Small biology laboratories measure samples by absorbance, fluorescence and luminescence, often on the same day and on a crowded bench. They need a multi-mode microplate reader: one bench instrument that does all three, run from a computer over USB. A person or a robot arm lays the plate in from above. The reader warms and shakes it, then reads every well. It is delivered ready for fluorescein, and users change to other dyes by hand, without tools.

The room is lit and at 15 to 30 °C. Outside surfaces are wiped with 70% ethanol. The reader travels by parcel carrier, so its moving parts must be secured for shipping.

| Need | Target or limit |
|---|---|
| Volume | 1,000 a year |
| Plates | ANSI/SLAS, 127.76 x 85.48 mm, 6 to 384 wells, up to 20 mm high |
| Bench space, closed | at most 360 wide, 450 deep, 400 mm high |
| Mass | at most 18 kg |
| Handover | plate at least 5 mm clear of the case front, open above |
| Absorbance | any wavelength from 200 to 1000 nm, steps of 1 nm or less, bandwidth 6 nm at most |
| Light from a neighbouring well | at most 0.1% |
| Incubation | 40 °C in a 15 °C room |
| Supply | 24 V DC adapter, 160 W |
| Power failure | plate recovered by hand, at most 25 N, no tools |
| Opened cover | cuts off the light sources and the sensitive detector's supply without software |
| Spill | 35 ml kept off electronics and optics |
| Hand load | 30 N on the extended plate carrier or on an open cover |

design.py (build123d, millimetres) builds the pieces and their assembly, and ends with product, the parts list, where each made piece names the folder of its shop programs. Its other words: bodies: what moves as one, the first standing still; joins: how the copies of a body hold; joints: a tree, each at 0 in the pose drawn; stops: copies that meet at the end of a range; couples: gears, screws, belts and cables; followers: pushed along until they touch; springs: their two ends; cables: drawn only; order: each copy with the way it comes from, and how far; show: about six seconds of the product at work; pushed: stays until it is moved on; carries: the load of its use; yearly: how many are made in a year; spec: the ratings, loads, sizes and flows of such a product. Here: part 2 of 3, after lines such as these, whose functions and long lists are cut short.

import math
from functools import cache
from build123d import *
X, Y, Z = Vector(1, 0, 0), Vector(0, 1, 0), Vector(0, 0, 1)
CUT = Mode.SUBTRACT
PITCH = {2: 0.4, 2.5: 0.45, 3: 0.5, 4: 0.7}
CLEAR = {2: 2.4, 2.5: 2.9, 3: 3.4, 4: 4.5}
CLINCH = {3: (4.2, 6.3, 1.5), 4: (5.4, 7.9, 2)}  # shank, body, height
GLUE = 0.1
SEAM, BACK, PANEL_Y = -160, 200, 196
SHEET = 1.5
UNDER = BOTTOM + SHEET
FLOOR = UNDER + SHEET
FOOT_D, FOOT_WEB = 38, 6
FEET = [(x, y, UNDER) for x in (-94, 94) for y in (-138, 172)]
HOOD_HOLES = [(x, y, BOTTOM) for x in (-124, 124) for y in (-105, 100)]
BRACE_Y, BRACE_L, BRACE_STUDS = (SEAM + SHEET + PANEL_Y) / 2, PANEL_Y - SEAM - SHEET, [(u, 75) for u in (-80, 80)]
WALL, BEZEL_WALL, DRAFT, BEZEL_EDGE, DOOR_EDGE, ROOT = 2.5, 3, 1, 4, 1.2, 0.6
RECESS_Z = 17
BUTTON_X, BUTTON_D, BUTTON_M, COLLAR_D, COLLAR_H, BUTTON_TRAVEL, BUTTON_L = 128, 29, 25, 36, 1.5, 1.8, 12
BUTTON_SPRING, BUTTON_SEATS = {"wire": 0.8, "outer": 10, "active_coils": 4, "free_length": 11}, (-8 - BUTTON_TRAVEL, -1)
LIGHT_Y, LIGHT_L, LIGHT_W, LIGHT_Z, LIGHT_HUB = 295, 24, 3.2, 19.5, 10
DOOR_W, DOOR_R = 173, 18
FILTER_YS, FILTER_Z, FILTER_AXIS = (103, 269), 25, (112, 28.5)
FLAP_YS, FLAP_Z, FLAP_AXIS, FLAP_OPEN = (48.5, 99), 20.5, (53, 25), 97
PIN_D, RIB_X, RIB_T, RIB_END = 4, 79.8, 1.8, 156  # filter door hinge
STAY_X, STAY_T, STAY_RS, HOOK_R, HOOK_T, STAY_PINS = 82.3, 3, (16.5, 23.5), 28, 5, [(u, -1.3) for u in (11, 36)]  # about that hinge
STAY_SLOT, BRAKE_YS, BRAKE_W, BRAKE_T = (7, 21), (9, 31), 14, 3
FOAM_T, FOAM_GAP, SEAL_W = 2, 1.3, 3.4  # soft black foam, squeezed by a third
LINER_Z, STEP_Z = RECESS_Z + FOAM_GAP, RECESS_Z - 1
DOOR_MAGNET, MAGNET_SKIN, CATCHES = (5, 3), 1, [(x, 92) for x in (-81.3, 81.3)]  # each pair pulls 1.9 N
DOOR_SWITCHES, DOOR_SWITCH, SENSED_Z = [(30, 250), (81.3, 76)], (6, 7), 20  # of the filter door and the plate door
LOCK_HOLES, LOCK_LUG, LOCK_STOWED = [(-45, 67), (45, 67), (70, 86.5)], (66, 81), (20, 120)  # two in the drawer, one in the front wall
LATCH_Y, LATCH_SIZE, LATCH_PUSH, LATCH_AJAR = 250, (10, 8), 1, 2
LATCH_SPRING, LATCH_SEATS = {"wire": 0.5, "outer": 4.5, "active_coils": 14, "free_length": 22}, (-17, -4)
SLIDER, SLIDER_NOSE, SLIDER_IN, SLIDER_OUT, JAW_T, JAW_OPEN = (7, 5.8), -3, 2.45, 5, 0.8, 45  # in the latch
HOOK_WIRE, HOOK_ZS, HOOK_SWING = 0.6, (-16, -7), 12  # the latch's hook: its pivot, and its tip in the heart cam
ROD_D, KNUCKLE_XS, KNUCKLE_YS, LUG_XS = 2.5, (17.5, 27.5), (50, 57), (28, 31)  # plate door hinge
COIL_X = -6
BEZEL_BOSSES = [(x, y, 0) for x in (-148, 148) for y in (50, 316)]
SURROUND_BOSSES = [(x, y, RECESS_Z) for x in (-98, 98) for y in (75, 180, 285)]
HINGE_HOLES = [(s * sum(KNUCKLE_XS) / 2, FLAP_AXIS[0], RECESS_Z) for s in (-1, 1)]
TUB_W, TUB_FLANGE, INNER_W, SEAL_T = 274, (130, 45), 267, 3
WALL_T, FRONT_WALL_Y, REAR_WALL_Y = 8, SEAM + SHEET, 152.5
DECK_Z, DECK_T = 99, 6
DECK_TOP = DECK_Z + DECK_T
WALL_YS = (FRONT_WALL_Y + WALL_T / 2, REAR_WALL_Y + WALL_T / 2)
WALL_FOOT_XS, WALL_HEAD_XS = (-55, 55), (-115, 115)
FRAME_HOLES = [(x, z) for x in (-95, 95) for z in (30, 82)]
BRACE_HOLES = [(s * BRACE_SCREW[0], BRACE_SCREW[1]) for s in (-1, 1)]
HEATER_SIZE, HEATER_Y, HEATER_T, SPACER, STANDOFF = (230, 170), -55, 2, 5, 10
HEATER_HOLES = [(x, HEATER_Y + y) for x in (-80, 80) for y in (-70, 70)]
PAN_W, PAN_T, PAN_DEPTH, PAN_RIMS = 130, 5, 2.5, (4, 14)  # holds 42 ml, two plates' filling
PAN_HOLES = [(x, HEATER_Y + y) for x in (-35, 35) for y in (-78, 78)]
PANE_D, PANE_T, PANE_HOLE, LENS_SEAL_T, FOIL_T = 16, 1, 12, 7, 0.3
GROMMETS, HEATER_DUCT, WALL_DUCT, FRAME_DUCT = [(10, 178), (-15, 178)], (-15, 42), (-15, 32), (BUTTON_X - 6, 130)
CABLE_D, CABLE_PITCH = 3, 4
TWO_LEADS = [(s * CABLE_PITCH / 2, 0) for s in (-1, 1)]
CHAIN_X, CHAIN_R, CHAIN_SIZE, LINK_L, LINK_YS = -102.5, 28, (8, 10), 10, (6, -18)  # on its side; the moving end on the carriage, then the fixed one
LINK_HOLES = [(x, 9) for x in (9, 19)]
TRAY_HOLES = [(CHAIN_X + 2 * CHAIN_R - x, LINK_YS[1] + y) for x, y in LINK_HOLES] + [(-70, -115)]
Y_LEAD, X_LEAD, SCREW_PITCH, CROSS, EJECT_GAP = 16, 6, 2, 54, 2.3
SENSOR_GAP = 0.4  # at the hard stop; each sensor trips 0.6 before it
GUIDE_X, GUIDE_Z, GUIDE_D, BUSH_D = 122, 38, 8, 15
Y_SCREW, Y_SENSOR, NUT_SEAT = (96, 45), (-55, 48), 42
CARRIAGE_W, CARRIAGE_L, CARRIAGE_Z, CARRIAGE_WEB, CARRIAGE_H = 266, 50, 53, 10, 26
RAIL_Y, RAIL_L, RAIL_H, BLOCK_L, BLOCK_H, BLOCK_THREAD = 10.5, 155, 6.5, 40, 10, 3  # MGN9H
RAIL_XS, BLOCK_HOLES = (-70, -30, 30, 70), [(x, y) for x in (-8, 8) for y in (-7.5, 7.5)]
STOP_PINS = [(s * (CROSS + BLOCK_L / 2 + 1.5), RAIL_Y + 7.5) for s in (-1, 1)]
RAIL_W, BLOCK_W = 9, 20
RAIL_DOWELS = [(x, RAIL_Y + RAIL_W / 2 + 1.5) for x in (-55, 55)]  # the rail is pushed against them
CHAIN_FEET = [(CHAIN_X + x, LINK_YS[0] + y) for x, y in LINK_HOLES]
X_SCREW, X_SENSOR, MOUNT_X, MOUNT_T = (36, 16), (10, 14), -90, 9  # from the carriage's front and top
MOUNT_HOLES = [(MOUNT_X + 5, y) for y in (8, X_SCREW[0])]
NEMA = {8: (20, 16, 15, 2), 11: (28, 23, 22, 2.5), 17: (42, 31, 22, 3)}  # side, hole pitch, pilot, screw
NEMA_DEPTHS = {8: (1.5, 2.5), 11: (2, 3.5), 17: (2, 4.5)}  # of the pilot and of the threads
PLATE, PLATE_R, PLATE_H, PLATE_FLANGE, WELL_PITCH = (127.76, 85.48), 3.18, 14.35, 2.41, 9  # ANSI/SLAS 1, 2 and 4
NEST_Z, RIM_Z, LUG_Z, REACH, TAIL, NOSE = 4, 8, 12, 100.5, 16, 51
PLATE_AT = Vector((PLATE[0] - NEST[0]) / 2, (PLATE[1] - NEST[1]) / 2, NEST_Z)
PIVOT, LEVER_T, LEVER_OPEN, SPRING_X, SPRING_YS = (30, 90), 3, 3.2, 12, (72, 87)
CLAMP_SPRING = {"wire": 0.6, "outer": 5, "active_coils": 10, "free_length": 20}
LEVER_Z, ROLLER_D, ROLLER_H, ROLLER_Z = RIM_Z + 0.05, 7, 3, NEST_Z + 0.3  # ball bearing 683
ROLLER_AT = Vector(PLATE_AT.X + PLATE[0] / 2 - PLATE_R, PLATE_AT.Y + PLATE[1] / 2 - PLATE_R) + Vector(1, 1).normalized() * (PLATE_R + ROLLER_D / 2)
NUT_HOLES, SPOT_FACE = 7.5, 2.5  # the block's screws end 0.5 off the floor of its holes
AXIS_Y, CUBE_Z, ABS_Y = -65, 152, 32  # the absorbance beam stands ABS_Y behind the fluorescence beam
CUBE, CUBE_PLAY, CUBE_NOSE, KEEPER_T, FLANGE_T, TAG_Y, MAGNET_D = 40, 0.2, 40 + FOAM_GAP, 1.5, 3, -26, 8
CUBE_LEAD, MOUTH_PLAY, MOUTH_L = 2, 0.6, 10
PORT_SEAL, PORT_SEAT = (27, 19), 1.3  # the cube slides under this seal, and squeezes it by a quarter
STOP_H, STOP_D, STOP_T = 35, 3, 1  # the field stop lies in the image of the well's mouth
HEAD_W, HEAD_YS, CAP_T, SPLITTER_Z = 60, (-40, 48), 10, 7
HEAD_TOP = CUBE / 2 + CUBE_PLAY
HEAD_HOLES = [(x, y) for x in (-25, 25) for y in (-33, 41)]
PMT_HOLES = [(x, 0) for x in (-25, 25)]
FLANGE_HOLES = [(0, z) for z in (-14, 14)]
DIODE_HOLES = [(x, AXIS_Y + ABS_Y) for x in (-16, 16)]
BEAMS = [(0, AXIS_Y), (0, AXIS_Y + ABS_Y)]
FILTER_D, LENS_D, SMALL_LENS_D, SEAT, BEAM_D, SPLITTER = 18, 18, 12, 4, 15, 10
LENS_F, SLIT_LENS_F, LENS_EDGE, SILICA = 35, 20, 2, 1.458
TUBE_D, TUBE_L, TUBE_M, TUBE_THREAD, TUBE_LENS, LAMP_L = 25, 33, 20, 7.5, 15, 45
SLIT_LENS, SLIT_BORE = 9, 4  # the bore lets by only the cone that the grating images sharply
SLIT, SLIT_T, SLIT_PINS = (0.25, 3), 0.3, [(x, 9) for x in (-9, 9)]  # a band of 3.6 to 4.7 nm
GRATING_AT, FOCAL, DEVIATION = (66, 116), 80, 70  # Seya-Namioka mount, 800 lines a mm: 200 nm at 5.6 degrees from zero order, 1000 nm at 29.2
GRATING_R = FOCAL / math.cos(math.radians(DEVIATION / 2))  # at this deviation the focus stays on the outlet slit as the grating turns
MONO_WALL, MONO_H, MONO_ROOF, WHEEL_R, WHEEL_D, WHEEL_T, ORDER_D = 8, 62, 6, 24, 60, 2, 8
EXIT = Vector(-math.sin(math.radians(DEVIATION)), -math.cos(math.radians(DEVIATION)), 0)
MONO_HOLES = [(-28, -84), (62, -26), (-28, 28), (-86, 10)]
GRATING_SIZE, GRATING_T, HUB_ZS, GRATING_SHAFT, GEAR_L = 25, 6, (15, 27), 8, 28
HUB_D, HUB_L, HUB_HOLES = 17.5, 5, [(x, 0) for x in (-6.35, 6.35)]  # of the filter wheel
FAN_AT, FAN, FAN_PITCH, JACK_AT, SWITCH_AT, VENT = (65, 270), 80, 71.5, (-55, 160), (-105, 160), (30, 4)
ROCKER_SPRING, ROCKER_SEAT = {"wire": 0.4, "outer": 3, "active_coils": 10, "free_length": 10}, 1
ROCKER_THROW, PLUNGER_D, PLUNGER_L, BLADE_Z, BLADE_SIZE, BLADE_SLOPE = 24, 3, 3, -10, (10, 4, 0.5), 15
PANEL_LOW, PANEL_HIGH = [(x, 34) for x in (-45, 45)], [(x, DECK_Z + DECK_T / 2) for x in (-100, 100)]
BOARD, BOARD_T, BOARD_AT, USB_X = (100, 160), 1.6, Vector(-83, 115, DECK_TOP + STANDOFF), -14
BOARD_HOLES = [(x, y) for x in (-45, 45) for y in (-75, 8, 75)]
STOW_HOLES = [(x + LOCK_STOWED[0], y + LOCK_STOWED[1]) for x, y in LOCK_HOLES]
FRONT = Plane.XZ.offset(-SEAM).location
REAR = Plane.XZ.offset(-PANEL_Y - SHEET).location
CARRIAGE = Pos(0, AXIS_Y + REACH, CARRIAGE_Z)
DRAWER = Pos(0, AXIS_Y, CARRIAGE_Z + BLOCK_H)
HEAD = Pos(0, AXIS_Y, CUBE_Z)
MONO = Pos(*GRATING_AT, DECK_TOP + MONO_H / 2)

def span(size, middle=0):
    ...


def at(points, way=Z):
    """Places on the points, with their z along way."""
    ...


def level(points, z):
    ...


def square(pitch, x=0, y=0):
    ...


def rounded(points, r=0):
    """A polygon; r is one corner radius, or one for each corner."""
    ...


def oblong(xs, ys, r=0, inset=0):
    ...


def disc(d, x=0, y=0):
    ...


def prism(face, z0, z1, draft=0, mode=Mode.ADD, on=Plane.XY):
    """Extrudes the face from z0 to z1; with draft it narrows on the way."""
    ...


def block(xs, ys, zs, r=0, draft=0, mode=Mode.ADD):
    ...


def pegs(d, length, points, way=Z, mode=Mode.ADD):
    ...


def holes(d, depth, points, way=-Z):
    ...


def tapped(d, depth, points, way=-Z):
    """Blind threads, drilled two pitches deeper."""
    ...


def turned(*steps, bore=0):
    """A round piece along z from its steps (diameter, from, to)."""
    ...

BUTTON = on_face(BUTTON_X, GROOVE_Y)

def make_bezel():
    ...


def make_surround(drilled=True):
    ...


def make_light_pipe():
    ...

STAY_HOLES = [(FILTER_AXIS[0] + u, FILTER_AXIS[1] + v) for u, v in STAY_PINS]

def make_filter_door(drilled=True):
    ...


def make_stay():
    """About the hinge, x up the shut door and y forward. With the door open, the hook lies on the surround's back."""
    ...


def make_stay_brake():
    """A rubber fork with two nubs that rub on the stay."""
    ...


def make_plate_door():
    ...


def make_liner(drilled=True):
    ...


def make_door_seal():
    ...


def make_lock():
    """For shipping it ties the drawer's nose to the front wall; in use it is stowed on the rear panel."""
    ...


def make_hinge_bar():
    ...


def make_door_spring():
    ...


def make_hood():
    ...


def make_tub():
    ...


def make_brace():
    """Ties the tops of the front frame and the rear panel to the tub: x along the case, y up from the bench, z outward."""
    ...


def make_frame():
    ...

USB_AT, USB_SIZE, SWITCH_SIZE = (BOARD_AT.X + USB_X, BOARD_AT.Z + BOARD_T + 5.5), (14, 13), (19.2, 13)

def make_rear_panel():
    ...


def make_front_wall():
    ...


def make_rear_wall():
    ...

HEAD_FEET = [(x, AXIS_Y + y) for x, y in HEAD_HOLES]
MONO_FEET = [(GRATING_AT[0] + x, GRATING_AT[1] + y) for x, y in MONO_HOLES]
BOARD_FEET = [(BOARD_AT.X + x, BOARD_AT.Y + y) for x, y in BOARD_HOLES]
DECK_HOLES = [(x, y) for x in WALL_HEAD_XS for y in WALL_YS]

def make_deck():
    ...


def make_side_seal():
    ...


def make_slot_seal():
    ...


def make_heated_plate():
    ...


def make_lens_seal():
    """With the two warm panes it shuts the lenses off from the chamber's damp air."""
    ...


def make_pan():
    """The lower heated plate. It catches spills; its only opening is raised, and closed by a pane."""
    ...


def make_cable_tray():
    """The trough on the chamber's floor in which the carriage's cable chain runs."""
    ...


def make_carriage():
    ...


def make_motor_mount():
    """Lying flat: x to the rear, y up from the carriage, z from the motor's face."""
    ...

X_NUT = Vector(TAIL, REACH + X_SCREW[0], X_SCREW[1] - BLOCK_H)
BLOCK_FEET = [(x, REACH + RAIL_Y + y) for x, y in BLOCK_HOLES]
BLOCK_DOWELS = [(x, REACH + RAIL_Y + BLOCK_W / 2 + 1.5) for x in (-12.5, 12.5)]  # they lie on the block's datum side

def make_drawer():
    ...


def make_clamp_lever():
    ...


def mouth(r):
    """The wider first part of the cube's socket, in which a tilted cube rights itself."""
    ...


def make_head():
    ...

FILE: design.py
def make_head_cap():
    with BuildPart() as part:
        block(span(HEAD_W), HEAD_YS, (0, CAP_T))
        holes(BEAM_D, CAP_T, [(0, 0, CAP_T)])
        holes(LENS_D + GLUE, SEAT, [(0, 0, CAP_T)])
        holes(8, CAP_T, [(0, ABS_Y, CAP_T)])
        holes(CLEAR[3], CAP_T, level(HEAD_HOLES, CAP_T))
        holes(3, CAP_T, level(PMT_HOLES, CAP_T))
        prism(mouth(3.5), 0, MOUTH_PLAY, mode=CUT)
        holes(PORT_SEAL[0] + 0.2, PORT_SEAT, [(0, 0, 0)], Z)
    return part.part


def make_port_seal():
    return turned((PORT_SEAL[0], 0, FOAM_T), bore=PORT_SEAL[1])


def make_field_stop():
    with BuildPart() as part:
        block(span(HEAD_W), span(40), (0, STOP_H))
        holes(BEAM_D + 1, STOP_H - STOP_T, [(0, 0, 0)], Z)
        holes(STOP_D, STOP_H, [(0, 0, 0)], Z)
        holes(CLEAR[3], STOP_H, level(PMT_HOLES, 0), Z)
    return part.part


CUBE_SECTION = [(x - CUBE / 2, z - CUBE / 2) for x, z in ((0, 0), (CUBE - 5, 0), (CUBE, 5), (CUBE, CUBE), (0, CUBE))]  # one corner is the key
MIRROR = Plane((0, 0, 0), x_dir=(1, 0, -1), z_dir=(1, 0, 1))  # the dichroic's coated face


def make_cube():
    half, rear = CUBE / 2, CUBE / 2 - KEEPER_T
    with BuildPart() as part:
        prism(rounded(CUBE_SECTION), -rear, CUBE_NOSE, on=Plane.XZ)
        chamfer(part.edges().group_by(Axis.Y)[-1], CUBE_LEAD)
        prism(oblong(span(30), (0, 7), 3.3).moved(Rot(0, 0, -45)), -rear, 10.2, mode=CUT, on=Plane.XZ)
        for way in (X, -Z):
            holes(BEAM_D, CUBE, [way * -half], way)
            holes(FILTER_D + GLUE, SEAT, [way * -half], way)
        holes(10 + GLUE, 1, [(half, TAG_Y, 0)], -X)
        tapped(4, 8, [(0, -CUBE_NOSE, 0)], Y)
        tapped(3, 7, [(x, -CUBE_NOSE, z) for x, z in FLANGE_HOLES], Y)
    return part.part


def make_cube_flange():
    with BuildPart() as part:
        block(span(CUBE + 10), span(CUBE + 10), (0, FLANGE_T), 3)
        holes(CLEAR[4], FLANGE_T, [(0, 0, FLANGE_T)])
        holes(CLEAR[3], FLANGE_T, level(FLANGE_HOLES, FLANGE_T))
    return part.part


def make_cube_seal():
    with BuildPart() as part:
        block(span(CUBE + 10), span(CUBE + 10), (0, FOAM_T), 3)
        block(span(CUBE + 0.4), span(CUBE + 0.4), (0, FOAM_T), mode=CUT)
    return part.part


def make_keeper():
    with BuildPart() as part:
        block(span(CUBE - 8), span(CUBE - 8), (0, KEEPER_T), 3)
    return part.part


STEM_D, STEM_L, STEM_THREAD, STEM_RELIEF = 12, 28, 9, (3, 1.5)
TUBE_RELIEF, TUBE_SOCKET = (18.4, 2), 9


def make_stem():
    with BuildPart() as part:
        add(turned((4, -STEM_THREAD, -STEM_RELIEF[1]), (STEM_RELIEF[0], -STEM_RELIEF[1], 0), (STEM_D, 0, STEM_L)))
        chamfer(part.edges().filter_by(GeomType.CIRCLE).sort_by(Axis.Z)[0], 0.5)
    return part.part


def make_lens_tube(bore=BEAM_D):
    with BuildPart() as part:
        add(turned((TUBE_M, -TUBE_THREAD, -TUBE_RELIEF[1]), (TUBE_RELIEF[0], -TUBE_RELIEF[1], 0), (TUBE_D, 0, TUBE_L)))
        chamfer(part.edges().filter_by(GeomType.CIRCLE).sort_by(Axis.Z)[0], 0.7)
        holes(bore, TUBE_L + TUBE_THREAD, [(0, 0, TUBE_L)])
        holes(LENS_D + GLUE, TUBE_L - TUBE_LENS, [(0, 0, TUBE_L)])
        holes(TUBE_M - 1, TUBE_SOCKET + 2, [(0, 0, TUBE_L)])
        holes(TUBE_M, TUBE_SOCKET, [(0, 0, TUBE_L)])
    return part.part


def make_slit_tube():
    with BuildPart() as part:
        add(make_lens_tube(SLIT_BORE))
        holes(SMALL_LENS_D + GLUE, TUBE_L - SLIT_LENS, [(0, 0, TUBE_L)])
    return part.part


SLITS = [Plane(way * FOCAL, x_dir=way.cross(Z), z_dir=-way) for way in (-Y, EXIT)]
SLIT_HOLES = [[slit.from_local_coords((x, y, -MONO_WALL)) for x, y in SLIT_PINS] for slit in SLITS]


def make_mono_housing():
    """A cup that the deck closes. The inlet slit lies on -y, the outlet slit along EXIT."""
    def outline(grow, r):
        reach, left = FOCAL + grow, -82 - grow
        right, rear = WHEEL_R + WHEEL_D / 2 + 4 + grow, 24 + grow
        return rounded([((reach + reach * EXIT.Y) / EXIT.X, -reach), (right, -reach), (right, rear), (left, rear), (left, (reach - left * EXIT.X) / EXIT.Y)], r)
    low, high, front = -MONO_H / 2, MONO_H / 2, -FOCAL - MONO_WALL
    with BuildPart() as part:
        prism(outline(MONO_WALL, 6), low, high + MONO_ROOF)
        prism(outline(0, 9), low, high, mode=CUT)
        holes(NEMA[17][2] + 0.1, MONO_ROOF, [(0, 0, high)], Z)
        holes(CLEAR[3], MONO_ROOF, level(square(NEMA[17][1]), high), Z)
        holes(TUBE_M, MONO_WALL, [(0, front, 0)], Y)
        holes(NEMA[8][2] + 0.1, MONO_WALL, [(WHEEL_R, front, 0)], Y)
        holes(CLEAR[2], MONO_WALL, [(x, front, z) for x, z in square(NEMA[8][1], WHEEL_R)], Y)
        holes(8, MONO_WALL, [EXIT * FOCAL], EXIT)
        for slit, points in zip(SLITS, SLIT_HOLES):
            holes(2.05, MONO_WALL, points, slit.z_dir)
        tapped(3, 8, level(MONO_HOLES, low), Z)
    return part.part


def make_slit():
    with BuildPart() as part:
        block(span(24), span(24), (0, SLIT_T), 2)
        block(span(SLIT[0]), span(SLIT[1]), (0, SLIT_T), mode=CUT)
        holes(2.05, SLIT_T, level(SLIT_PINS, SLIT_T))
    return part.part


def make_grating_mount():
    """The shaft's axis lies in the grating's face, which looks along -y."""
    back, (low, high) = GRATING_T + 5, HUB_ZS
    with BuildPart() as part:
        block(span(GRATING_SIZE), (-7, back), (-GRATING_SIZE / 2, high))
        block(span(GRATING_SIZE), (-7, GRATING_T), (-GRATING_SIZE / 2, low), mode=CUT)
        holes(GRATING_SHAFT, high - low, [(0, 0, high)])
        holes(3, back, [(0, 0, (low + high) / 2)], Y)
    return part.part


WINDOWS = [Rot(0, 0, 90 * k) * Pos(-WHEEL_R, 0) for k in range(4)]


def make_filter_wheel():
    with BuildPart() as part:
        pegs(WHEEL_D, WHEEL_T, [(0, 0, 0)])
        holes(ORDER_D + 0.3, WHEEL_T, [w.position for w in WINDOWS], Z)
        holes(4.2, WHEEL_T, [(0, 0, 0)], Z)
        holes(CLEAR[3], WHEEL_T, level(HUB_HOLES, 0), Z)
    return part.part


def make_board():
    with BuildPart() as part:
        block(span(BOARD[0]), span(BOARD[1]), (0, BOARD_T))
        holes(3.2, BOARD_T, level(BOARD_HOLES, BOARD_T))
    return part.part


def make_clamp_spring():
    return turned((CLAMP_SPRING["outer"], 0, SPRING_YS[1] - SPRING_YS[0]), bore=CLAMP_SPRING["outer"] - 2 * CLAMP_SPRING["wire"])




@cache
def screw(d, length, button=False):
    """ISO 4762, or ISO 7380 with button."""
    head, high = ({3: 5.7, 4: 7.6}[d], 0.55 * d) if button else (1.5 * d + {2: 0.8, 2.5: 0.75, 3: 1, 4: 1}[d], d)
    with BuildPart() as part:
        add(turned((d, -length, 0), (head, 0, high)))
        fillet(part.edges().sort_by(Axis.Z)[-1], 0.4 * d if button else 0.1 * d)
        with BuildSketch(Plane.XY.offset(high)):
            RegularPolygon((0.32 if button else 0.39) * d, 6, major_radius=False)
        extrude(amount=-high / 2, mode=CUT)
    return part.part


def tapping(d, length):
    with BuildPart() as part:
        add(turned((d, -length, 0), (1.9 * d, 0, 0.83 * d)))
        chamfer(part.edges().sort_by(Axis.Z)[0], 0.3 * d)
        fillet(part.edges().sort_by(Axis.Z)[-1], 0.3 * d)
    return part.part


def hexagon(flats, high, bore):
    with BuildPart() as part:
        with BuildSketch():
            RegularPolygon(flats / 2, 6, major_radius=False)
            Circle(bore / 2, mode=CUT)
        extrude(amount=high)
    return part.part


def clinch(d):
    return turned((CLINCH[d][0], -0.9, 0), (CLINCH[d][1], 0, CLINCH[d][2]), bore=d)


def pin(d, length):
    with BuildPart() as part:
        pegs(d, length, [(0, 0, 0)])
        chamfer(part.edges().filter_by(GeomType.CIRCLE), 0.3)
    return part.part


def pillar():
    with BuildPart() as part:
        add(hexagon(5.5, STANDOFF, 3))
        pegs(3, 8, [(0, 0, -5)])
    return part.part


def foot():
    with BuildPart() as part:
        prism(disc(FOOT_D + 1), 0, UNDER, 2)
        fillet(part.edges().sort_by(Axis.Z)[-1], 2)
        holes(12, UNDER, [(0, 0, FOOT_WEB)], Z)
        holes(CLEAR[4], UNDER, [(0, 0, 0)], Z)
    return part.part


def grommet(d, sheet, leads):
    """A slit rubber plug that grips each lead, and lets no light by."""
    with BuildPart() as part:
        add(turned((d + 1.6, -2, 0), (d, 0, sheet), (d + 1.6, sheet, sheet + 2)))
        holes(CABLE_D, sheet + 4, level(leads, -2), Z)
    return part.part


def stepper(size, length, shaft):
    (side, pitch, pilot, thread), (high, deep) = NEMA[size], NEMA_DEPTHS[size]
    with BuildPart() as part:
        block(span(side), span(side), (-length, 0), side / 12)
        pegs(pilot, high, [(0, 0, 0)])
        holes(shaft + 0.1, length - 2, [(0, 0, high)])
        holes(shaft + 6.1, 10.2, [(0, 0, -5.9)])
        holes(thread, deep, level(square(pitch), 0))
    return part.part


def gear_motor():
    with BuildPart() as part:
        add(stepper(17, 34 + GEAR_L, GRATING_SHAFT))
        add(turned((70, -GEAR_L, -6), bore=NEMA[17][0] - 1), mode=CUT)
    return part.part


def wheel_hub():
    with BuildPart() as part:
        add(turned((HUB_D, 0, HUB_L), bore=4.02))
        holes(3, HUB_L, level(HUB_HOLES, HUB_L))
        holes(3, HUB_D, [(0, 0, HUB_L / 2)], Y)
    return part.part


def chain_end():
    """The chain leaves it along y; its tie comb grips the leads."""
    w, h = CHAIN_SIZE
    with BuildPart() as part:
        block(span(w), (0, LINK_L), (0, h))
        block(span(w - 3), (0, LINK_L), (1.5, h - 1.5), mode=CUT)
        block((w / 2, LINK_HOLES[1][0] + 4), span(8, LINK_HOLES[0][1]), (h - 2, h))
        holes(CLEAR[3], 2, level(LINK_HOLES, h))
    return part.part


def rotor(d, length, flat=0):
    with BuildPart() as part:
        add(turned((d, -20, length), (d + 6, -16, -6)))
        if flat:
            block(span(d), (d / 2 - 0.5, d), (length - flat, length), mode=CUT)
    return part.part


def bushing(length):
    return turned((BUSH_D - 0.02, 0, length), bore=GUIDE_D + 0.04)


def lead_nut(d, body, pitch, size):
    with BuildPart() as part:
        block(span(size[0]), span(size[1]), (0, 3.5), size[1] / 2 - 0.01)
        pegs(body, 11.5, [(0, 0, 0)], -Z)
        holes(d, 15, [(0, 0, 3.5)])
        holes(3.5, 3.5, [(x, 0, 3.5) for x in span(pitch)])
    return part.part


def rail():
    with BuildPart() as part:
        block(span(RAIL_L), span(RAIL_W), (0, RAIL_H))
        for y in (-4.5, 4.5):
            block(span(RAIL_L), span(2, y), (3.6, 5.2), mode=CUT)
        places = [(x, 0, RAIL_H) for x in range(-70, 71, 20)]
        holes(3.5, RAIL_H, places)
        holes(6, 3.5, places)
    return part.part


def rail_block():
    with BuildPart() as part:
        block(span(BLOCK_L), span(BLOCK_W), (2, BLOCK_H))
        block(span(BLOCK_L), span(9.06), (2, RAIL_H + 0.03), mode=CUT)
        for y in (-4.5, 4.5):
            block(span(BLOCK_L), span(1.94, y), (3.63, 5.17))
        holes(3, BLOCK_THREAD, level(BLOCK_HOLES, BLOCK_H))
    return part.part


def lens(d, f=LENS_F):
    r = (SILICA - 1) * f
    crown = LENS_EDGE + r - math.sqrt(r**2 - d**2 / 4)
    with BuildPart() as part:
        with BuildSketch(Plane.XZ):
            with BuildLine():
                Polyline((0, crown), (0, 0), (d / 2, 0), (d / 2, LENS_EDGE))
                TangentArc((0, crown), (d / 2, LENS_EDGE), tangent=(1, 0))
            make_face()
        revolve()
    return part.part


def slab(w, d, h):
    with BuildPart() as part:
        block(span(w), span(d), (0, h))
    return part.part


def grating():
    with BuildPart() as part:
        block(span(GRATING_SIZE), (-1, GRATING_T), span(GRATING_SIZE))
        with Locations((0, -GRATING_R, 0)):
            Sphere(GRATING_R, mode=CUT)
    return part.part


def flanged(size, high, points):
    """A detector in its case, with two ears."""
    with BuildPart() as part:
        block(span(size), span(size), (0, high), 2)
        block(span(2 * points[1][0] + 9), span(size), (0, 3), 2)
        holes(CLEAR[3], 3, [(x, 0, 3) for x, _ in points])
    return part.part


def foil_heater():
    with BuildPart() as part:
        block(span(96), span(HEATER_SIZE[1] - 24, HEATER_Y), (0, FOIL_T))
        block(span(20), span(10, 10), (0, 3))  # thermistor and cut-out
        holes(PANE_D + 2, FOIL_T, level(BEAMS, FOIL_T))
    return part.part


def microplate():
    with BuildPart() as part:
        block(span(PLATE[0]), span(PLATE[1]), (0, PLATE_FLANGE), PLATE_R)
        block(span(124), span(82), (0, PLATE_H), 2)
        block(span(120), span(78), (0, 2), 2, mode=CUT)
        with Locations((0, 0, PLATE_H)), GridLocations(WELL_PITCH, WELL_PITCH, 12, 8):
            Hole(3.3, 10.9)
    return part.part


def coil(spring, seats):
    return turned((spring["outer"], 0, seats[1] - seats[0]), bore=spring["outer"] - 2 * spring["wire"])


HOOK_X = SLIDER[0] / 2 + 0.1 + HOOK_WIRE / 2


def latch():
    (w, h), back = LATCH_SIZE, -WALL
    with BuildPart() as part:
        block(span(w - 0.1), span(h - 0.1), (-18, 0))
        block(span(w + 3), span(h + 2), (0, 1.5), 1)
        prism(rounded([(-w / 2 - 0.5, back), (0.1 - w / 2, back - 5), (w / 2 - 0.1, back - 5), (w / 2 + 0.5, back)]), -2, 2, on=Plane.XZ)
        block(span(SLIDER[0] + 0.2), span(SLIDER[1] + 0.2), (LATCH_SEATS[0], 1.5), mode=CUT)
        block(span(HOOK_WIRE + 0.1, HOOK_X), span(4.6), (LATCH_SEATS[0], HOOK_ZS[1] + 0.5), mode=CUT)
        holes(HOOK_WIRE + 0.05, w, [(0, 0, HOOK_ZS[0])], X)
    return part.part


def latch_slider():
    """The hook holds it by the notch of its heart cam; a push leads the hook out of the notch, and the next one back in."""
    half, cam = SLIDER[0] / 2, Plane((0, 0, HOOK_ZS[1]), x_dir=Y, z_dir=X)
    end, floor = -SLIDER_OUT - HOOK_WIRE / 2, half - HOOK_WIRE
    track = [(-0.4, end), (0.4, end), (1.3, -3.6), (1.3, 3), (0.5, 3), (0.5, 2.2), (-0.3, 0.8), (-0.6, 1.1), (-0.6, 3), (-1.3, 3), (-1.3, 2.4), (-2.2, 1), (-2.2, -1.8)]
    heart = [(0, -0.4), (0.5, 0), (0.5, -3.6), (-1.4, -1.4), (-1.4, 0.6)]
    with BuildPart() as part:
        block(span(SLIDER[0]), span(SLIDER[1]), (LATCH_SEATS[0] + SLIDER_IN, SLIDER_NOSE))
        holes(LATCH_SPRING["outer"] + 0.2, LATCH_SEATS[1] - LATCH_SEATS[0], [(0, 0, LATCH_SEATS[1])])
        prism(rounded(track), floor, half, mode=CUT, on=cam)
        prism(rounded(heart), floor, half, on=cam)
    return part.part


def latch_jaw():
    """It springs open once it is out of the housing."""
    lip = 0.3 - SLIDER_NOSE
    with BuildPart() as part:
        block((-JAW_T, 0), span(4), (0, lip))
        block((-2, 0), span(4), (lip, lip + 1))
    return part.part


def latch_hook():
    (pivot, tip), r = HOOK_ZS, HOOK_WIRE / 2
    with BuildPart() as part:
        with BuildLine():
            FilletPolyline((HOOK_X + 1, 0, pivot), (HOOK_X, 0, pivot), (HOOK_X, 0, tip), (HOOK_X - 0.95, 0, tip), radius=r + 0.05)
        with BuildSketch(Plane((HOOK_X + 1, 0, pivot), z_dir=X)):
            Circle(r)
        sweep()
    return part.part


def strike():
    reach = RECESS_Z - FILTER_Z
    return turned((4.6, reach + SLIDER_NOSE, reach), (2.5, reach, -1), (6, -1, 0), (2.9, 0, 7))


def button_body():
    with BuildPart() as part:
        add(turned((BUTTON_M, -BUTTON_L, 0), (BUTTON_D, 0, 2)))
        chamfer(part.edges().sort_by(Axis.Z)[-1], 1.2, 2.5)
        holes(18.2, 10 + BUTTON_TRAVEL, [(0, 0, 2)])
        holes(20.2, 2 + BUTTON_TRAVEL, [(0, 0, -6)])
        for x in (-3, 3):  # solder tags
            block(span(0.5, x), span(2.8), (-BUTTON_L - 5, -BUTTON_L))
    return part.part


def button():
    with BuildPart() as part:
        add(turned((20, -8, -6), (18, -6, 2)))
        holes(BUTTON_SPRING["outer"] + 0.4, BUTTON_L, [(0, 0, BUTTON_SEATS[1])])
    return part.part


ROCKER_STEM = Rot(0, -ROCKER_THROW / 2, 0)
BLADE_END = BLADE_Z - BLADE_SIZE[0] / 2 * math.tan(math.radians(BLADE_SLOPE))
PLUNGER_Z = (BLADE_Z * math.cos(math.radians(BLADE_SLOPE)) + PLUNGER_D / 2) / math.cos(math.radians(BLADE_SLOPE + ROCKER_THROW / 2))
ROCKER_SEATS = (PLUNGER_Z + PLUNGER_L, ROCKER_SEAT)


def rocker_body():
    w, h = SWITCH_SIZE
    with BuildPart() as part:
        block(span(w - 0.1), span(h - 0.1), (-13, 0))
        block(span(21), span(15), (0, 2), 1)
        prism(rounded([(-w / 2 - 0.5, -SHEET), (0.1 - w / 2, -7), (w / 2 - 0.1, -7), (w / 2 + 0.5, -SHEET)]), -3, 3, on=Plane.XZ)
        block(span(16.6), span(10.2), (-3, 2), mode=CUT)
        block(span(BLADE_SIZE[0] + 0.2), span(PLUNGER_D + 2), (BLADE_END - BLADE_SIZE[2], 0), mode=CUT)
        block(span(0.7), span(BLADE_SIZE[1]), (-13, BLADE_Z - BLADE_SIZE[2] - 0.1))  # the blade's fulcrum
        holes(2.1, 12, [(0, -6, 0)], Y)
        for x in (-3.5, 3.5):
            block(span(0.8, x), span(4.8), (-19, -13))
    return part.part


def rocker():
    with BuildPart() as part:
        prism(rounded([(-7.5, -3), (7.5, 0.05), (6.5, 5.5), (0, 2.8), (-7.5, 2.6)]), -5, 5, on=Plane.XZ)
        pegs(2, 11.8, [(0, -5.9, 0)], Y)
        add(ROCKER_STEM * turned((PLUNGER_D + 1.6, BLADE_Z + PLUNGER_D / 2, 0)))
        add(ROCKER_STEM * turned((PLUNGER_D + 0.1, BLADE_Z, ROCKER_SEAT)), mode=CUT)
    return part.part


def plunger():
    with BuildPart() as part:
        Sphere(PLUNGER_D / 2)
        pegs(PLUNGER_D, PLUNGER_L, [(0, 0, 0)])
    return part.part


def contact_blade():
    """It tips as the plunger crosses its crest."""
    length, w, t = BLADE_SIZE
    top = [(-length / 2, BLADE_END), (0, BLADE_Z), (length / 2, BLADE_END)]
    with BuildPart() as part:
        prism(rounded(top + [(x, z - t) for x, z in top[::-1]]), *span(w), on=Plane.XZ)
    return part.part


def socket():
    with BuildPart() as part:
        add(turned((6.5, -13, -8), (8, -8, 0), (10, 0, 2)))
        holes(5.7, 11, [(0, 0, 2)])
        pegs(2, 10, [(0, 0, -9)])
    return part.part


def fan():
    with BuildPart() as part:
        block(span(FAN), span(FAN), (0, 25), 4)
        holes(FAN - 4, 25, [(0, 0, 25)])
        pegs(34, 25, [(0, 0, 0)])
        block(span(FAN - 2), span(4), (0, 3))
        with Locations((0, 0, 14)), PolarLocations(26, 7):
            Box(21, 18, 1, rotation=(40, 0, 0))
        holes(4.3, 25, level(square(FAN_PITCH), 25))
    return part.part


FRAME = Plane((0, SEAM, 0), x_dir=-X, z_dir=Y).location
WALLS = [Plane.XZ.offset(-y - WALL_T).location for y in (FRONT_WALL_Y, REAR_WALL_Y)]
MOUNT = CARRIAGE * Plane.YZ.offset(MOUNT_X).location
X_MOTOR = MOUNT * Pos(*X_SCREW)
Y_MOTOR = WALLS[1] * Pos(*Y_SCREW)
Y_NUT = CARRIAGE * Plane((Y_SCREW[0], NUT_SEAT, Y_SCREW[1] - CARRIAGE_Z), x_dir=X, z_dir=Y).location
X_NUT_AT = DRAWER * Plane(X_NUT, x_dir=Y, z_dir=X).location
PAN, HEATER = Pos(0, 0, UNDER + STANDOFF + SPACER), Pos(0, 0, DECK_Z - SPACER - HEATER_T)
FOILS = [PAN * Rot(0, 180, 0), HEATER * Pos(0, 0, HEATER_T)]
LINKS = [CARRIAGE * Pos(CHAIN_X, LINK_YS[0], -CARRIAGE_WEB - STANDOFF - CHAIN_SIZE[1]), Pos(CHAIN_X + 2 * CHAIN_R, LINK_YS[1], FLOOR + SHEET + CHAIN_SIZE[1]) * Rot(0, 180, 0)]
BRACES = [Plane((s * TUB_W / 2, BRACE_Y, 0), x_dir=s * Y, z_dir=s * X).location for s in (-1, 1)]

STAYS = [FRONT * Plane((s * STAY_X - STAY_T / 2, *FILTER_AXIS), x_dir=Y, z_dir=X).location for s in (-1, 1)]
ROLLER = DRAWER * Pos(ROLLER_AT + Z * ROLLER_Z)
PMT = HEAD * Pos(0, 0, HEAD_TOP + CAP_T + STOP_H)
CAP = HEAD * Pos(0, 0, HEAD_TOP)
FLANGE = HEAD * Plane.XZ.offset(CUBE_NOSE).location
TUBES = [HEAD * at([X * -HEAD_W / 2], -X)[0], MONO * at([Y * (-FOCAL - MONO_WALL)], -Y)[0]]
REFERENCES = [HEAD * at([X * HEAD_W / 2], X)[0], HEAD * at([(0, HEAD_YS[1], SPLITTER_Z)], Y)[0]]
FIBRE_ENDS = [MONO * at([EXIT * (FOCAL + MONO_WALL)], EXIT)[0], CAP * Pos(0, ABS_Y, CAP_T)]
GRATING = MONO * Rot(0, 0, -DEVIATION / 2 + 14)  # set to 495 nm
GRATING_MOTOR = Pos(0, 0, MONO_H / 2 + MONO_ROOF) * Rot(0, 180, 0)
WHEEL_MOTOR = MONO * Plane((WHEEL_R, -FOCAL - MONO_WALL, 0), x_dir=X, z_dir=Y).location
WHEEL = WHEEL_MOTOR * Pos(0, 0, MONO_WALL + 1 + HUB_L)
DOOR_SPRING = FRONT * Plane((COIL_X, *FLAP_AXIS), x_dir=Y, z_dir=X).location
SWITCH = REAR * Pos(*SWITCH_AT) * Rot(0, 180, 0)
JACK = REAR * Pos(*JACK_AT) * Rot(0, 180, 0)
PUSH = FRONT * BUTTON * Pos(0, 0, COLLAR_H)
LATCH = FRONT * Pos(0, LATCH_Y, RECESS_Z)
JAWS = {name: LATCH * Rot(0, 0, turn) * Pos(SLIDER[0] / 2, 0, SLIDER_NOSE) for name, turn in (("right jaw", 0), ("left jaw", 180))}
PLUNGER = SWITCH * ROCKER_STEM
SENSORS = [WALLS[1] * Pos(*Y_SENSOR, WALL_T - SENSOR_GAP), MOUNT * Pos(*X_SENSOR, -TAIL - CROSS - SENSOR_GAP - MOUNT_X)]

if __name__ == "__main__":
    heater, slit, side_seal, brace, stay, brake = foil_heater(), make_slit(), make_side_seal(), make_brace(), make_stay(), make_stay_brake()
    large_lens, cube_filter, lamp = lens(LENS_D), turned((FILTER_D, 0, 3.5)), turned((TUBE_M, -7, 0), (44, 0, LAMP_L))
    spacer, plastic_screw, jaw = turned((7, 0, SPACER), bore=3.2), tapping(2.9, 9.5), latch_jaw()
    pane, magnet, order_filter = turned((PANE_D, 0, PANE_T)), turned((DOOR_MAGNET[0], 0, DOOR_MAGNET[1])), turned((ORDER_D, 0, 2))
    assembly = Compound(children=[
        Pos(0, 0, UNDER) * make_tub(),  # Tub-1
        Location() * make_hood(),  # Hood-1
        FRAME * make_frame(),  # Front frame-1
        REAR * make_rear_panel(),  # Rear panel-1
        *[p * brace for p in BRACES],  # Brace
        *[p * q * turned((4, 0, 10)) for p in BRACES for q in at(level(BRACE_STUDS, -SHEET))],  # Brace stud
        *[p * q * hexagon(7, 3.2, 4) for p in BRACES for q in at(level(BRACE_STUDS, SHEET))],  # Stud nut
        *[p * q * clinch(4) for p in (FRAME, REAR) for q in at(level(BRACE_HOLES, 2 * SHEET))],  # Brace nut
        *[p * q * screw(4, 8, True) for p in (FRAME, REAR) for q in at(level(BRACE_HOLES, 0), -Z)],  # Brace screw
        REAR * Pos(*LOCK_STOWED, -SHEET) * make_lock(),  # Transport lock-1
        *[REAR * p * clinch(3) for p in at(level(STOW_HOLES, SHEET))],  # Stowing nut
        *[REAR * p * screw(3, 6, True) for p in at(level(STOW_HOLES, -SHEET), -Z)],  # Lock screw
        FRONT * make_bezel(),  # Bezel-1
        FRONT * make_surround(),  # Surround-1
        FRONT * make_light_pipe(),  # Light pipe-1
        FRONT * make_filter_door(),  # Filter door-1
        FRONT * make_plate_door(),  # Plate door-1
        FRONT * make_liner(),  # Door liner-1
        FRONT * make_hinge_bar(),  # Hinge bar-1
        DOOR_SPRING * make_door_spring(),  # Door spring-1
        FRONT * at([(-LUG_XS[1], *FLAP_AXIS)], X)[0] * pin(ROD_D, 2 * LUG_XS[1]),  # Hinge rod-1
        *[FRONT * at([(s * (DOOR_W / 2 + 3.5), *FILTER_AXIS)], -s * X)[0] * pin(PIN_D, 12) for s in (-1, 1)],  # Door pin
        *[p * stay for p in STAYS],  # Door stay
        *[FRONT * q * pin(2, 10) for s in (-1, 1) for q in at([(s * DOOR_W / 2, *p) for p in STAY_HOLES], -s * X)],  # Stay pin
        *[FRONT * Pos(s * STAY_X, FILTER_AXIS[0], RECESS_Z - WALL - BRAKE_T) * brake for s in (-1, 1)],  # Stay brake
        FRONT * Pos(0, 0, RECESS_Z) * make_door_seal(),  # Door seal-1
        *[FRONT * p * magnet for p in at(level(CATCHES, LINER_Z - MAGNET_SKIN), -Z)],  # Door magnet
        *[FRONT * p * magnet for p in at(level(CATCHES + DOOR_SWITCHES[1:], LINER_Z + MAGNET_SKIN) + level(DOOR_SWITCHES[:1], SENSED_Z))],  # Door magnet
        *[FRONT * p * turned((DOOR_SWITCH[0], 0, DOOR_SWITCH[1])) for p in at(level(DOOR_SWITCHES, RECESS_Z - WALL), -Z)],  # Door switch
        LATCH * latch(),  # Door latch-1
        LATCH * latch_slider(),  # Latch slider-1
        LATCH * Pos(0, 0, LATCH_SEATS[0]) * coil(LATCH_SPRING, LATCH_SEATS),  # Latch spring-1
        LATCH * latch_hook(),  # Latch hook-1
        *[p * jaw for p in JAWS.values()],  # Latch jaw
        FRONT * Pos(0, LATCH_Y, FILTER_Z) * strike(),  # Latch strike-1
        FRONT * Pos(0, LIGHT_Y, LIGHT_Z - LIGHT_HUB - 1) * turned((5.8, 0, 1), (5, 1, 8.6)),  # Status LED-1
        PUSH * button_body(),  # Button switch-1
        PUSH * button(),  # Button-1
        PUSH * Pos(0, 0, BUTTON_SEATS[0]) * coil(BUTTON_SPRING, BUTTON_SEATS),  # Button spring-1
        PUSH * Pos(0, 0, -COLLAR_H - WALL - 3) * hexagon(28, 3, BUTTON_M),  # Button nut-1
        *[FRONT * p * screw(3, 6, True) for p in at(level(HINGE_HOLES, RECESS_Z - WALL), -Z)],  # Hinge screw
        *[FRONT * p * plastic_screw for p in at(level(SURROUND_BOSSES, RECESS_Z - WALL), -Z)],  # Surround screw
        *[FRONT * p * plastic_screw for p in at(level(BEZEL_BOSSES, -SHEET), -Z)],  # Bezel screw
        *[FRONT * p * screw(4, 8, True) for p in at(level(FRAME_HOLES, 0))],  # Frame screw
        FRONT * Pos(0, 0, -SHEET) * make_slot_seal(),  # Slot seal-1
        FRONT * Pos(*FRAME_DUCT, -SHEET) * grommet(12, SHEET, TWO_LEADS),  # Frame grommet-1
        *[Plane.YZ.offset(x).location * side_seal for x in (SHEET - TUB_W / 2, TUB_W / 2 - SHEET - SEAL_T)],  # Side seal
        *[p * foot() for p in at(FEET, -Z)],  # Foot
        *[p * screw(4, 10, True) for p in at(level(FEET, UNDER - FOOT_WEB), -Z)],  # Foot screw
        *[p * screw(4, 8, True) for p in at(HOOD_HOLES, -Z)],  # Hood screw
        *[p * clinch(4) for p in at(level(FEET + HOOD_HOLES, FLOOR))],  # Floor nut
        *[p * clinch(3) for p in at(level(DIODE_HOLES, UNDER), -Z)],  # Diode nut
        *[p * clinch(3) for p in at([(x, PANEL_Y - SHEET, z) for x, z in PANEL_LOW], -Y)],  # Panel nut
        *[p * clinch(3) for p in at(level(TRAY_HOLES, UNDER), -Z)],  # Tray nut
        *[p * turned((4.2, 0, STANDOFF), bore=3) for p in at(level(PAN_HOLES, UNDER))],  # Standoff
        PAN * make_pan(),  # Heated pan-1
        HEATER * make_heated_plate(),  # Heated plate-1
        *[p * heater for p in FOILS],  # Foil heater
        *[PAN * p * spacer for p in at(level(PAN_HOLES, -SPACER))],  # Spacer
        *[HEATER * p * spacer for p in at(level(HEATER_HOLES, HEATER_T))],  # Spacer
        *[PAN * p * screw(3, 16, True) for p in at(level(PAN_HOLES, PAN_T))],  # Pan screw
        *[HEATER * p * screw(3, 12, True) for p in at(level(HEATER_HOLES, 0), -Z)],  # Heater screw
        PAN * Pos(*BEAMS[1], PAN_T - PANE_T) * pane,  # Pane-1
        *[HEATER * p * pane for p in at(level(BEAMS, HEATER_T))],  # Pane
        FOILS[1] * Pos(0, 0, FOIL_T) * make_lens_seal(),  # Lens seal-1
        Pos(0, 0, FLOOR) * make_cable_tray(),  # Cable tray-1
        *[p * chain_end() for p in LINKS],  # Chain end
        *[p * screw(3, 8, True) for p in at(level(TRAY_HOLES[:2], FLOOR + SHEET + 2) + level(TRAY_HOLES[2:], FLOOR + SHEET))],  # Tray screw
        *[CARRIAGE * p * pillar() for p in at(level(CHAIN_FEET, -CARRIAGE_WEB), -Z)],  # Chain pillar
        *[CARRIAGE * p * screw(3, 6, True) for p in at(level(CHAIN_FEET, -CARRIAGE_WEB - STANDOFF - 2), -Z)],  # Chain screw
        Pos(0, AXIS_Y + ABS_Y, FLOOR) * flanged(22, 10, DIODE_HOLES),
        *[p * screw(3, 6, True) for p in at(level(DIODE_HOLES, FLOOR + 3))],  # Diode screw
        WALLS[0] * make_front_wall(),  # Front wall-1
        WALLS[1] * make_rear_wall(),  # Rear wall-1
        WALLS[1] * Pos(*WALL_DUCT) * grommet(16, WALL_T, square(CABLE_PITCH)),  # Wall grommet-1
        *[p * screw(4, 8, True) for p in at([(x, y, UNDER) for x in WALL_FOOT_XS for y in WALL_YS], -Z)],  # Wall screw
        *[p * pin(GUIDE_D, 318) for p in at([(x, FRONT_WALL_Y + 0.5, GUIDE_Z) for x in (-GUIDE_X, GUIDE_X)], Y)],  # Guide rod
        *[at([(s * (GUIDE_X + GUIDE_D / 2), WALL_YS[1], GUIDE_Z)], s * X)[0] * Pos(0, 0, 6) * turned((4, -6, 0)) for s in (-1, 1)],  # Rod screw
        CARRIAGE * make_carriage(),  # Carriage-1
        CARRIAGE * at([(GUIDE_X, 2.5, GUIDE_Z - CARRIAGE_Z)], Y)[0] * bushing(45),  # Long bearing-1
        CARRIAGE * at([(-GUIDE_X, 13, GUIDE_Z - CARRIAGE_Z)], Y)[0] * bushing(24),  # Short bearing-1
        Y_MOTOR * stepper(17, 34, 8),  # Drawer motor-1
        Y_MOTOR * rotor(8, 285),  # Drawer lead screw-1
        *[Y_MOTOR * p * screw(3, 8) for p in at(level(square(NEMA[17][1]), WALL_T - 3.5))],  # Drawer motor screw
        Y_NUT * lead_nut(8, 10.2, 16, (22, 20)),  # Drawer nut-1
        X_NUT_AT * lead_nut(6, 8.8, 2 * NUT_HOLES, (22, 11)),  # Cross nut-1
        *[p * Pos(s * u, 0, 3.5) * screw(3, 8) for p, u in ((Y_NUT, 8), (X_NUT_AT, NUT_HOLES)) for s in (-1, 1)],  # Nut screw
        CARRIAGE * Pos(0, RAIL_Y) * rail(),  # Rail-1
        CARRIAGE * Pos(0, RAIL_Y) * rail_block(),  # Rail block-1
        *[CARRIAGE * Pos(x, RAIL_Y, RAIL_H - 3.5) * screw(3, 8) for x in RAIL_XS],  # Rail screw
        *[CARRIAGE * p * pin(3, 16) for p in at(level(STOP_PINS, -8))],  # Stop pin
        *[CARRIAGE * p * pin(3, 10) for p in at(level(RAIL_DOWELS, -8.5))],  # Dowel
        *[DRAWER * p * pin(3, 10) for p in at(level(BLOCK_DOWELS, -3.5))],  # Dowel
        MOUNT * make_motor_mount(),  # Motor mount-1
        *[CARRIAGE * p * screw(3, 16) for p in at(level(MOUNT_HOLES, -CARRIAGE_WEB), -Z)],  # Mount screw
        X_MOTOR * stepper(11, 32, 6),  # Cross motor-1
        X_MOTOR * rotor(6, 165),  # Cross lead screw-1
        *[X_MOTOR * p * screw(2.5, 12) for p in at(level(square(NEMA[11][1]), MOUNT_T))],  # Cross motor screw
        *[p * turned((5, -30, 0)) for p in SENSORS],  # Home sensor
        *[p * Pos(0, 0, -2.5) * hexagon(8, 2.5, 5) for p in (WALLS[1] * Pos(*Y_SENSOR), MOUNT * Pos(*X_SENSOR))],  # Sensor nut
        DRAWER * make_drawer(),  # Drawer-1
        *[DRAWER * p * screw(3, 8) for p in at(level(BLOCK_FEET, RIM_Z - SPOT_FACE))],  # Drawer screw
        DRAWER * Pos(0, 0, LEVER_Z) * make_clamp_lever(),  # Clamp lever-1
        ROLLER * pin(3, 8),  # Roller pin-1
        ROLLER * turned((4.3, 0, ROLLER_H), bore=3),  # Roller race-1
        ROLLER * turned((ROLLER_D, 0, ROLLER_H), bore=4.4),  # Roller-1
        DRAWER * Pos(*PIVOT, RIM_Z) * turned((3, -4, 0), (4, 0, LEVER_T + 0.2), (7, LEVER_T + 0.2, LEVER_T + 2.7)),  # Pivot screw-1
        DRAWER * at([(SPRING_X, SPRING_YS[0], LEVER_Z + LEVER_T / 2)], Y)[0] * make_clamp_spring(),  # Clamp spring-1
        DRAWER * Pos(PLATE_AT) * microplate(),  # Microplate-1
        Pos(0, 0, DECK_Z) * make_deck(),  # Deck-1
        *[p * screw(4, 12, True) for p in at(level(DECK_HOLES, DECK_TOP))],  # Deck screw
        *[p * grommet(16, DECK_T, square(CABLE_PITCH)) for p in at(level(GROMMETS, DECK_Z))],  # Grommet
        Pos(*HEATER_DUCT, DECK_Z) * grommet(16, DECK_T, TWO_LEADS),  # Heater grommet-1
        *[p * screw(3, 12, True) for p in at(level(HEAD_FEET + MONO_FEET, DECK_Z), -Z)],  # Optics screw
        HEAD * make_head(),  # Read head-1
        CAP * make_head_cap(),  # Head cap-1
        *[CAP * p * screw(3, 16) for p in at(level(HEAD_HOLES, CAP_T))],  # Cap screw
        Pos(0, AXIS_Y, DECK_TOP + SEAT) * Rot(180, 0, 0) * large_lens,  # Lens-1
        CAP * Pos(0, 0, CAP_T - SEAT) * large_lens,  # Lens-2
        *[p * Pos(0, 0, TUBE_LENS) * large_lens for p in TUBES],  # Lens
        TUBES[1] * Pos(0, 0, SLIT_LENS) * lens(SMALL_LENS_D, SLIT_LENS_F),  # Slit lens-1
        Pos(0, AXIS_Y + ABS_Y, DECK_TOP + SEAT) * Rot(180, 0, 0) * lens(SMALL_LENS_D),  # Beam lens-1
        HEAD * Pos(0, ABS_Y, SPLITTER_Z - SPLITTER / 2) * slab(SPLITTER, SPLITTER, SPLITTER),  # Beam splitter-1
        HEAD * at([(0, CUBE / 2 + 0.2, 0)], Y)[0] * turned((MAGNET_D, 0, 3)),  # Magnet-1
        CAP * Pos(0, 0, PORT_SEAT - FOAM_T) * make_port_seal(),  # Port seal-1
        CAP * Pos(0, 0, CAP_T) * make_field_stop(),  # Field stop-1
        PMT * flanged(40, 75, PMT_HOLES),
        *[PMT * p * screw(3, 45) for p in at(level(PMT_HOLES, 3))],
        TUBES[0] * make_lens_tube(),  # Lens tube-1
        TUBES[1] * make_slit_tube(),  # Slit tube-1
        *[p * Pos(0, 0, TUBE_L) * lamp for p in TUBES],  # Flash lamp
        *[p * turned((8, -7, 0), (14, 0, 18)) for p in REFERENCES],  # Reference diode
        HEAD * at([(HEAD_W / 2, TAG_Y, 0)], X)[0] * turned((12, -9, 0), (15, 0, 20)),  # Tag reader-1
        *[p * turned((8, -7, 0), (11, 0, 10), (6, 10, 22)) for p in FIBRE_ENDS],  # Fibre end
        HEAD * make_cube(),  # Cube-1
        FLANGE * make_cube_flange(),  # Cube flange-1
        FLANGE * Pos(0, 0, -FOAM_T) * make_cube_seal(),  # Cube seal-1
        FLANGE * Pos(0, 0, FLANGE_T) * make_stem(),  # Cube stem-1
        *[FLANGE * p * screw(3, 8) for p in at(level(FLANGE_HOLES, FLANGE_T))],  # Flange screw
        HEAD * Plane.XZ.offset(-CUBE / 2).location * make_keeper(),  # Keeper-1
        HEAD * at([X * (SEAT - CUBE / 2)], -X)[0] * cube_filter,  # Excitation filter-1
        HEAD * Pos(0, 0, CUBE / 2 - SEAT) * cube_filter,  # Emission filter-1
        HEAD * MIRROR.location * slab(22, 20, 1),  # Dichroic mirror-1
        HEAD * at([(CUBE / 2 - 1, TAG_Y, 0)], X)[0] * turned((10, 0, 0.8)),  # Tag-1
        MONO * make_mono_housing(),  # Monochromator housing-1
        *[MONO * p.location * slit for p in SLITS],  # Slit
        *[MONO * q * pin(2, 10) for p, points in zip(SLITS, SLIT_HOLES) for q in at(points, p.z_dir)],  # Slit pin
        MONO * GRATING_MOTOR * gear_motor(),  # Grating motor-1
        GRATING * GRATING_MOTOR * rotor(GRATING_SHAFT, 21, 14),  # Grating shaft-1
        *[MONO * GRATING_MOTOR * p * screw(3, 10, True) for p in at(level(square(NEMA[17][1]), MONO_ROOF))],  # Grating motor screw
        GRATING * make_grating_mount(),  # Grating mount-1
        GRATING * at([(0, GRATING_SHAFT / 2 - 0.5 + 6, sum(HUB_ZS) / 2)], Y)[0] * turned((3, -6, 0)),  # Hub screw-1
        GRATING * grating(),  # Grating-1
        WHEEL_MOTOR * stepper(8, 28, 4),  # Wheel motor-1
        WHEEL_MOTOR * rotor(4, 15, 6),  # Wheel shaft-1
        *[WHEEL_MOTOR * p * screw(2, 10) for p in at(level(square(NEMA[8][1]), MONO_WALL))],  # Wheel motor screw
        WHEEL * make_filter_wheel(),  # Filter wheel-1
        WHEEL * Pos(0, 0, -HUB_L) * wheel_hub(),  # Wheel hub-1
        WHEEL * at([(0, 1.5 + 6, -HUB_L / 2)], Y)[0] * turned((3, -6, 0)),  # Hub screw-2
        *[WHEEL * p * screw(3, 6, True) for p in at(level(HUB_HOLES, WHEEL_T))],  # Wheel screw
        WHEEL * WINDOWS[0] * order_filter,  # Order filter-1
        WHEEL * WINDOWS[1] * order_filter,  # Red filter-1
        WHEEL * WINDOWS[2] * order_filter,  # UV filter-1
        Pos(BOARD_AT) * make_board(),  # Controller board-1
        *[p * pillar() for p in at(level(BOARD_FEET, DECK_TOP))],  # Pillar
        *[p * screw(3, 6, True) for p in at(level(BOARD_FEET, BOARD_AT.Z + BOARD_T))],  # Board screw
        *[REAR * p * screw(3, 6, True) for p in at(level(PANEL_LOW + PANEL_HIGH, 0), -Z)],  # Panel screw
        REAR * Pos(*FAN_AT, SHEET) * fan(),  # Fan-1
        *[REAR * p * tapping(4.8, 13) for p in at(level(square(FAN_PITCH, *FAN_AT), 0), -Z)],  # Fan screw
        JACK * socket(),  # Power socket-1
        JACK * Pos(0, 0, -SHEET - 4) * hexagon(13, 4, 8),  # Socket nut-1
        SWITCH * rocker_body(),  # Power switch-1
        SWITCH * rocker(),  # Rocker-1
        PLUNGER * Pos(0, 0, PLUNGER_Z) * plunger(),  # Rocker plunger-1
        PLUNGER * Pos(0, 0, ROCKER_SEATS[0]) * coil(ROCKER_SPRING, ROCKER_SEATS),  # Rocker spring-1
        SWITCH * contact_blade(),  # Contact blade-1
    ])


def made(name, material, finish, **more):
    return {name: {"folder": name.lower().replace(" ", "_"), "material": material, "finish": finish, **more}}


def bought(name, what, finish=None, **more):
    return {name: {"bought": what, **({"finish": finish} if finish else {}), **more}}


def rating(spring):
    rate = 79300 * spring["wire"] ** 4 / (8 * (spring["outer"] - spring["wire"]) ** 3 * spring["active_coils"])
    return f"spring {rate:.2f} N/mm, free length {spring['free_length']}"


def thread(d, pitch, z0, z1, male=True):
    return [{"male": male, "d": d, "pitch": pitch, "from": [0, 0, z0], "to": [0, 0, z1]}]


def motor_threads(size):
    return [{"male": False, "d": NEMA[size][3], "pitch": PITCH[NEMA[size][3]], "from": [x, y, 0], "to": [x, y, -NEMA_DEPTHS[size][1]]} for x, y in square(NEMA[size][1])]


def each(name, last, first=1):
    return [f"{name}-{k}" for k in range(first, last + 1)]


def spot(place, x=0, y=0, z=0):
    return list((place * Pos(x, y, z)).position)


def aim(place, way=Z):
    return list((place * Pos(way)).position - place.position)


def put(copies, way=Z, travel=30, **more):
    return {"put": [copies] if isinstance(copies, str) else copies, "from": list(way), "travel": travel, **more}


def group(name, first, *steps):
    return {"group": name, "steps": [{"put": [first]}, *steps]}


def joint(name, kind, on, place, axis, travel=None, **more):
    return {"name": name, "type": kind, "on": on, "moves": name, "at": place, "axis": list(axis), **({"range": travel} if travel else {}), **more}
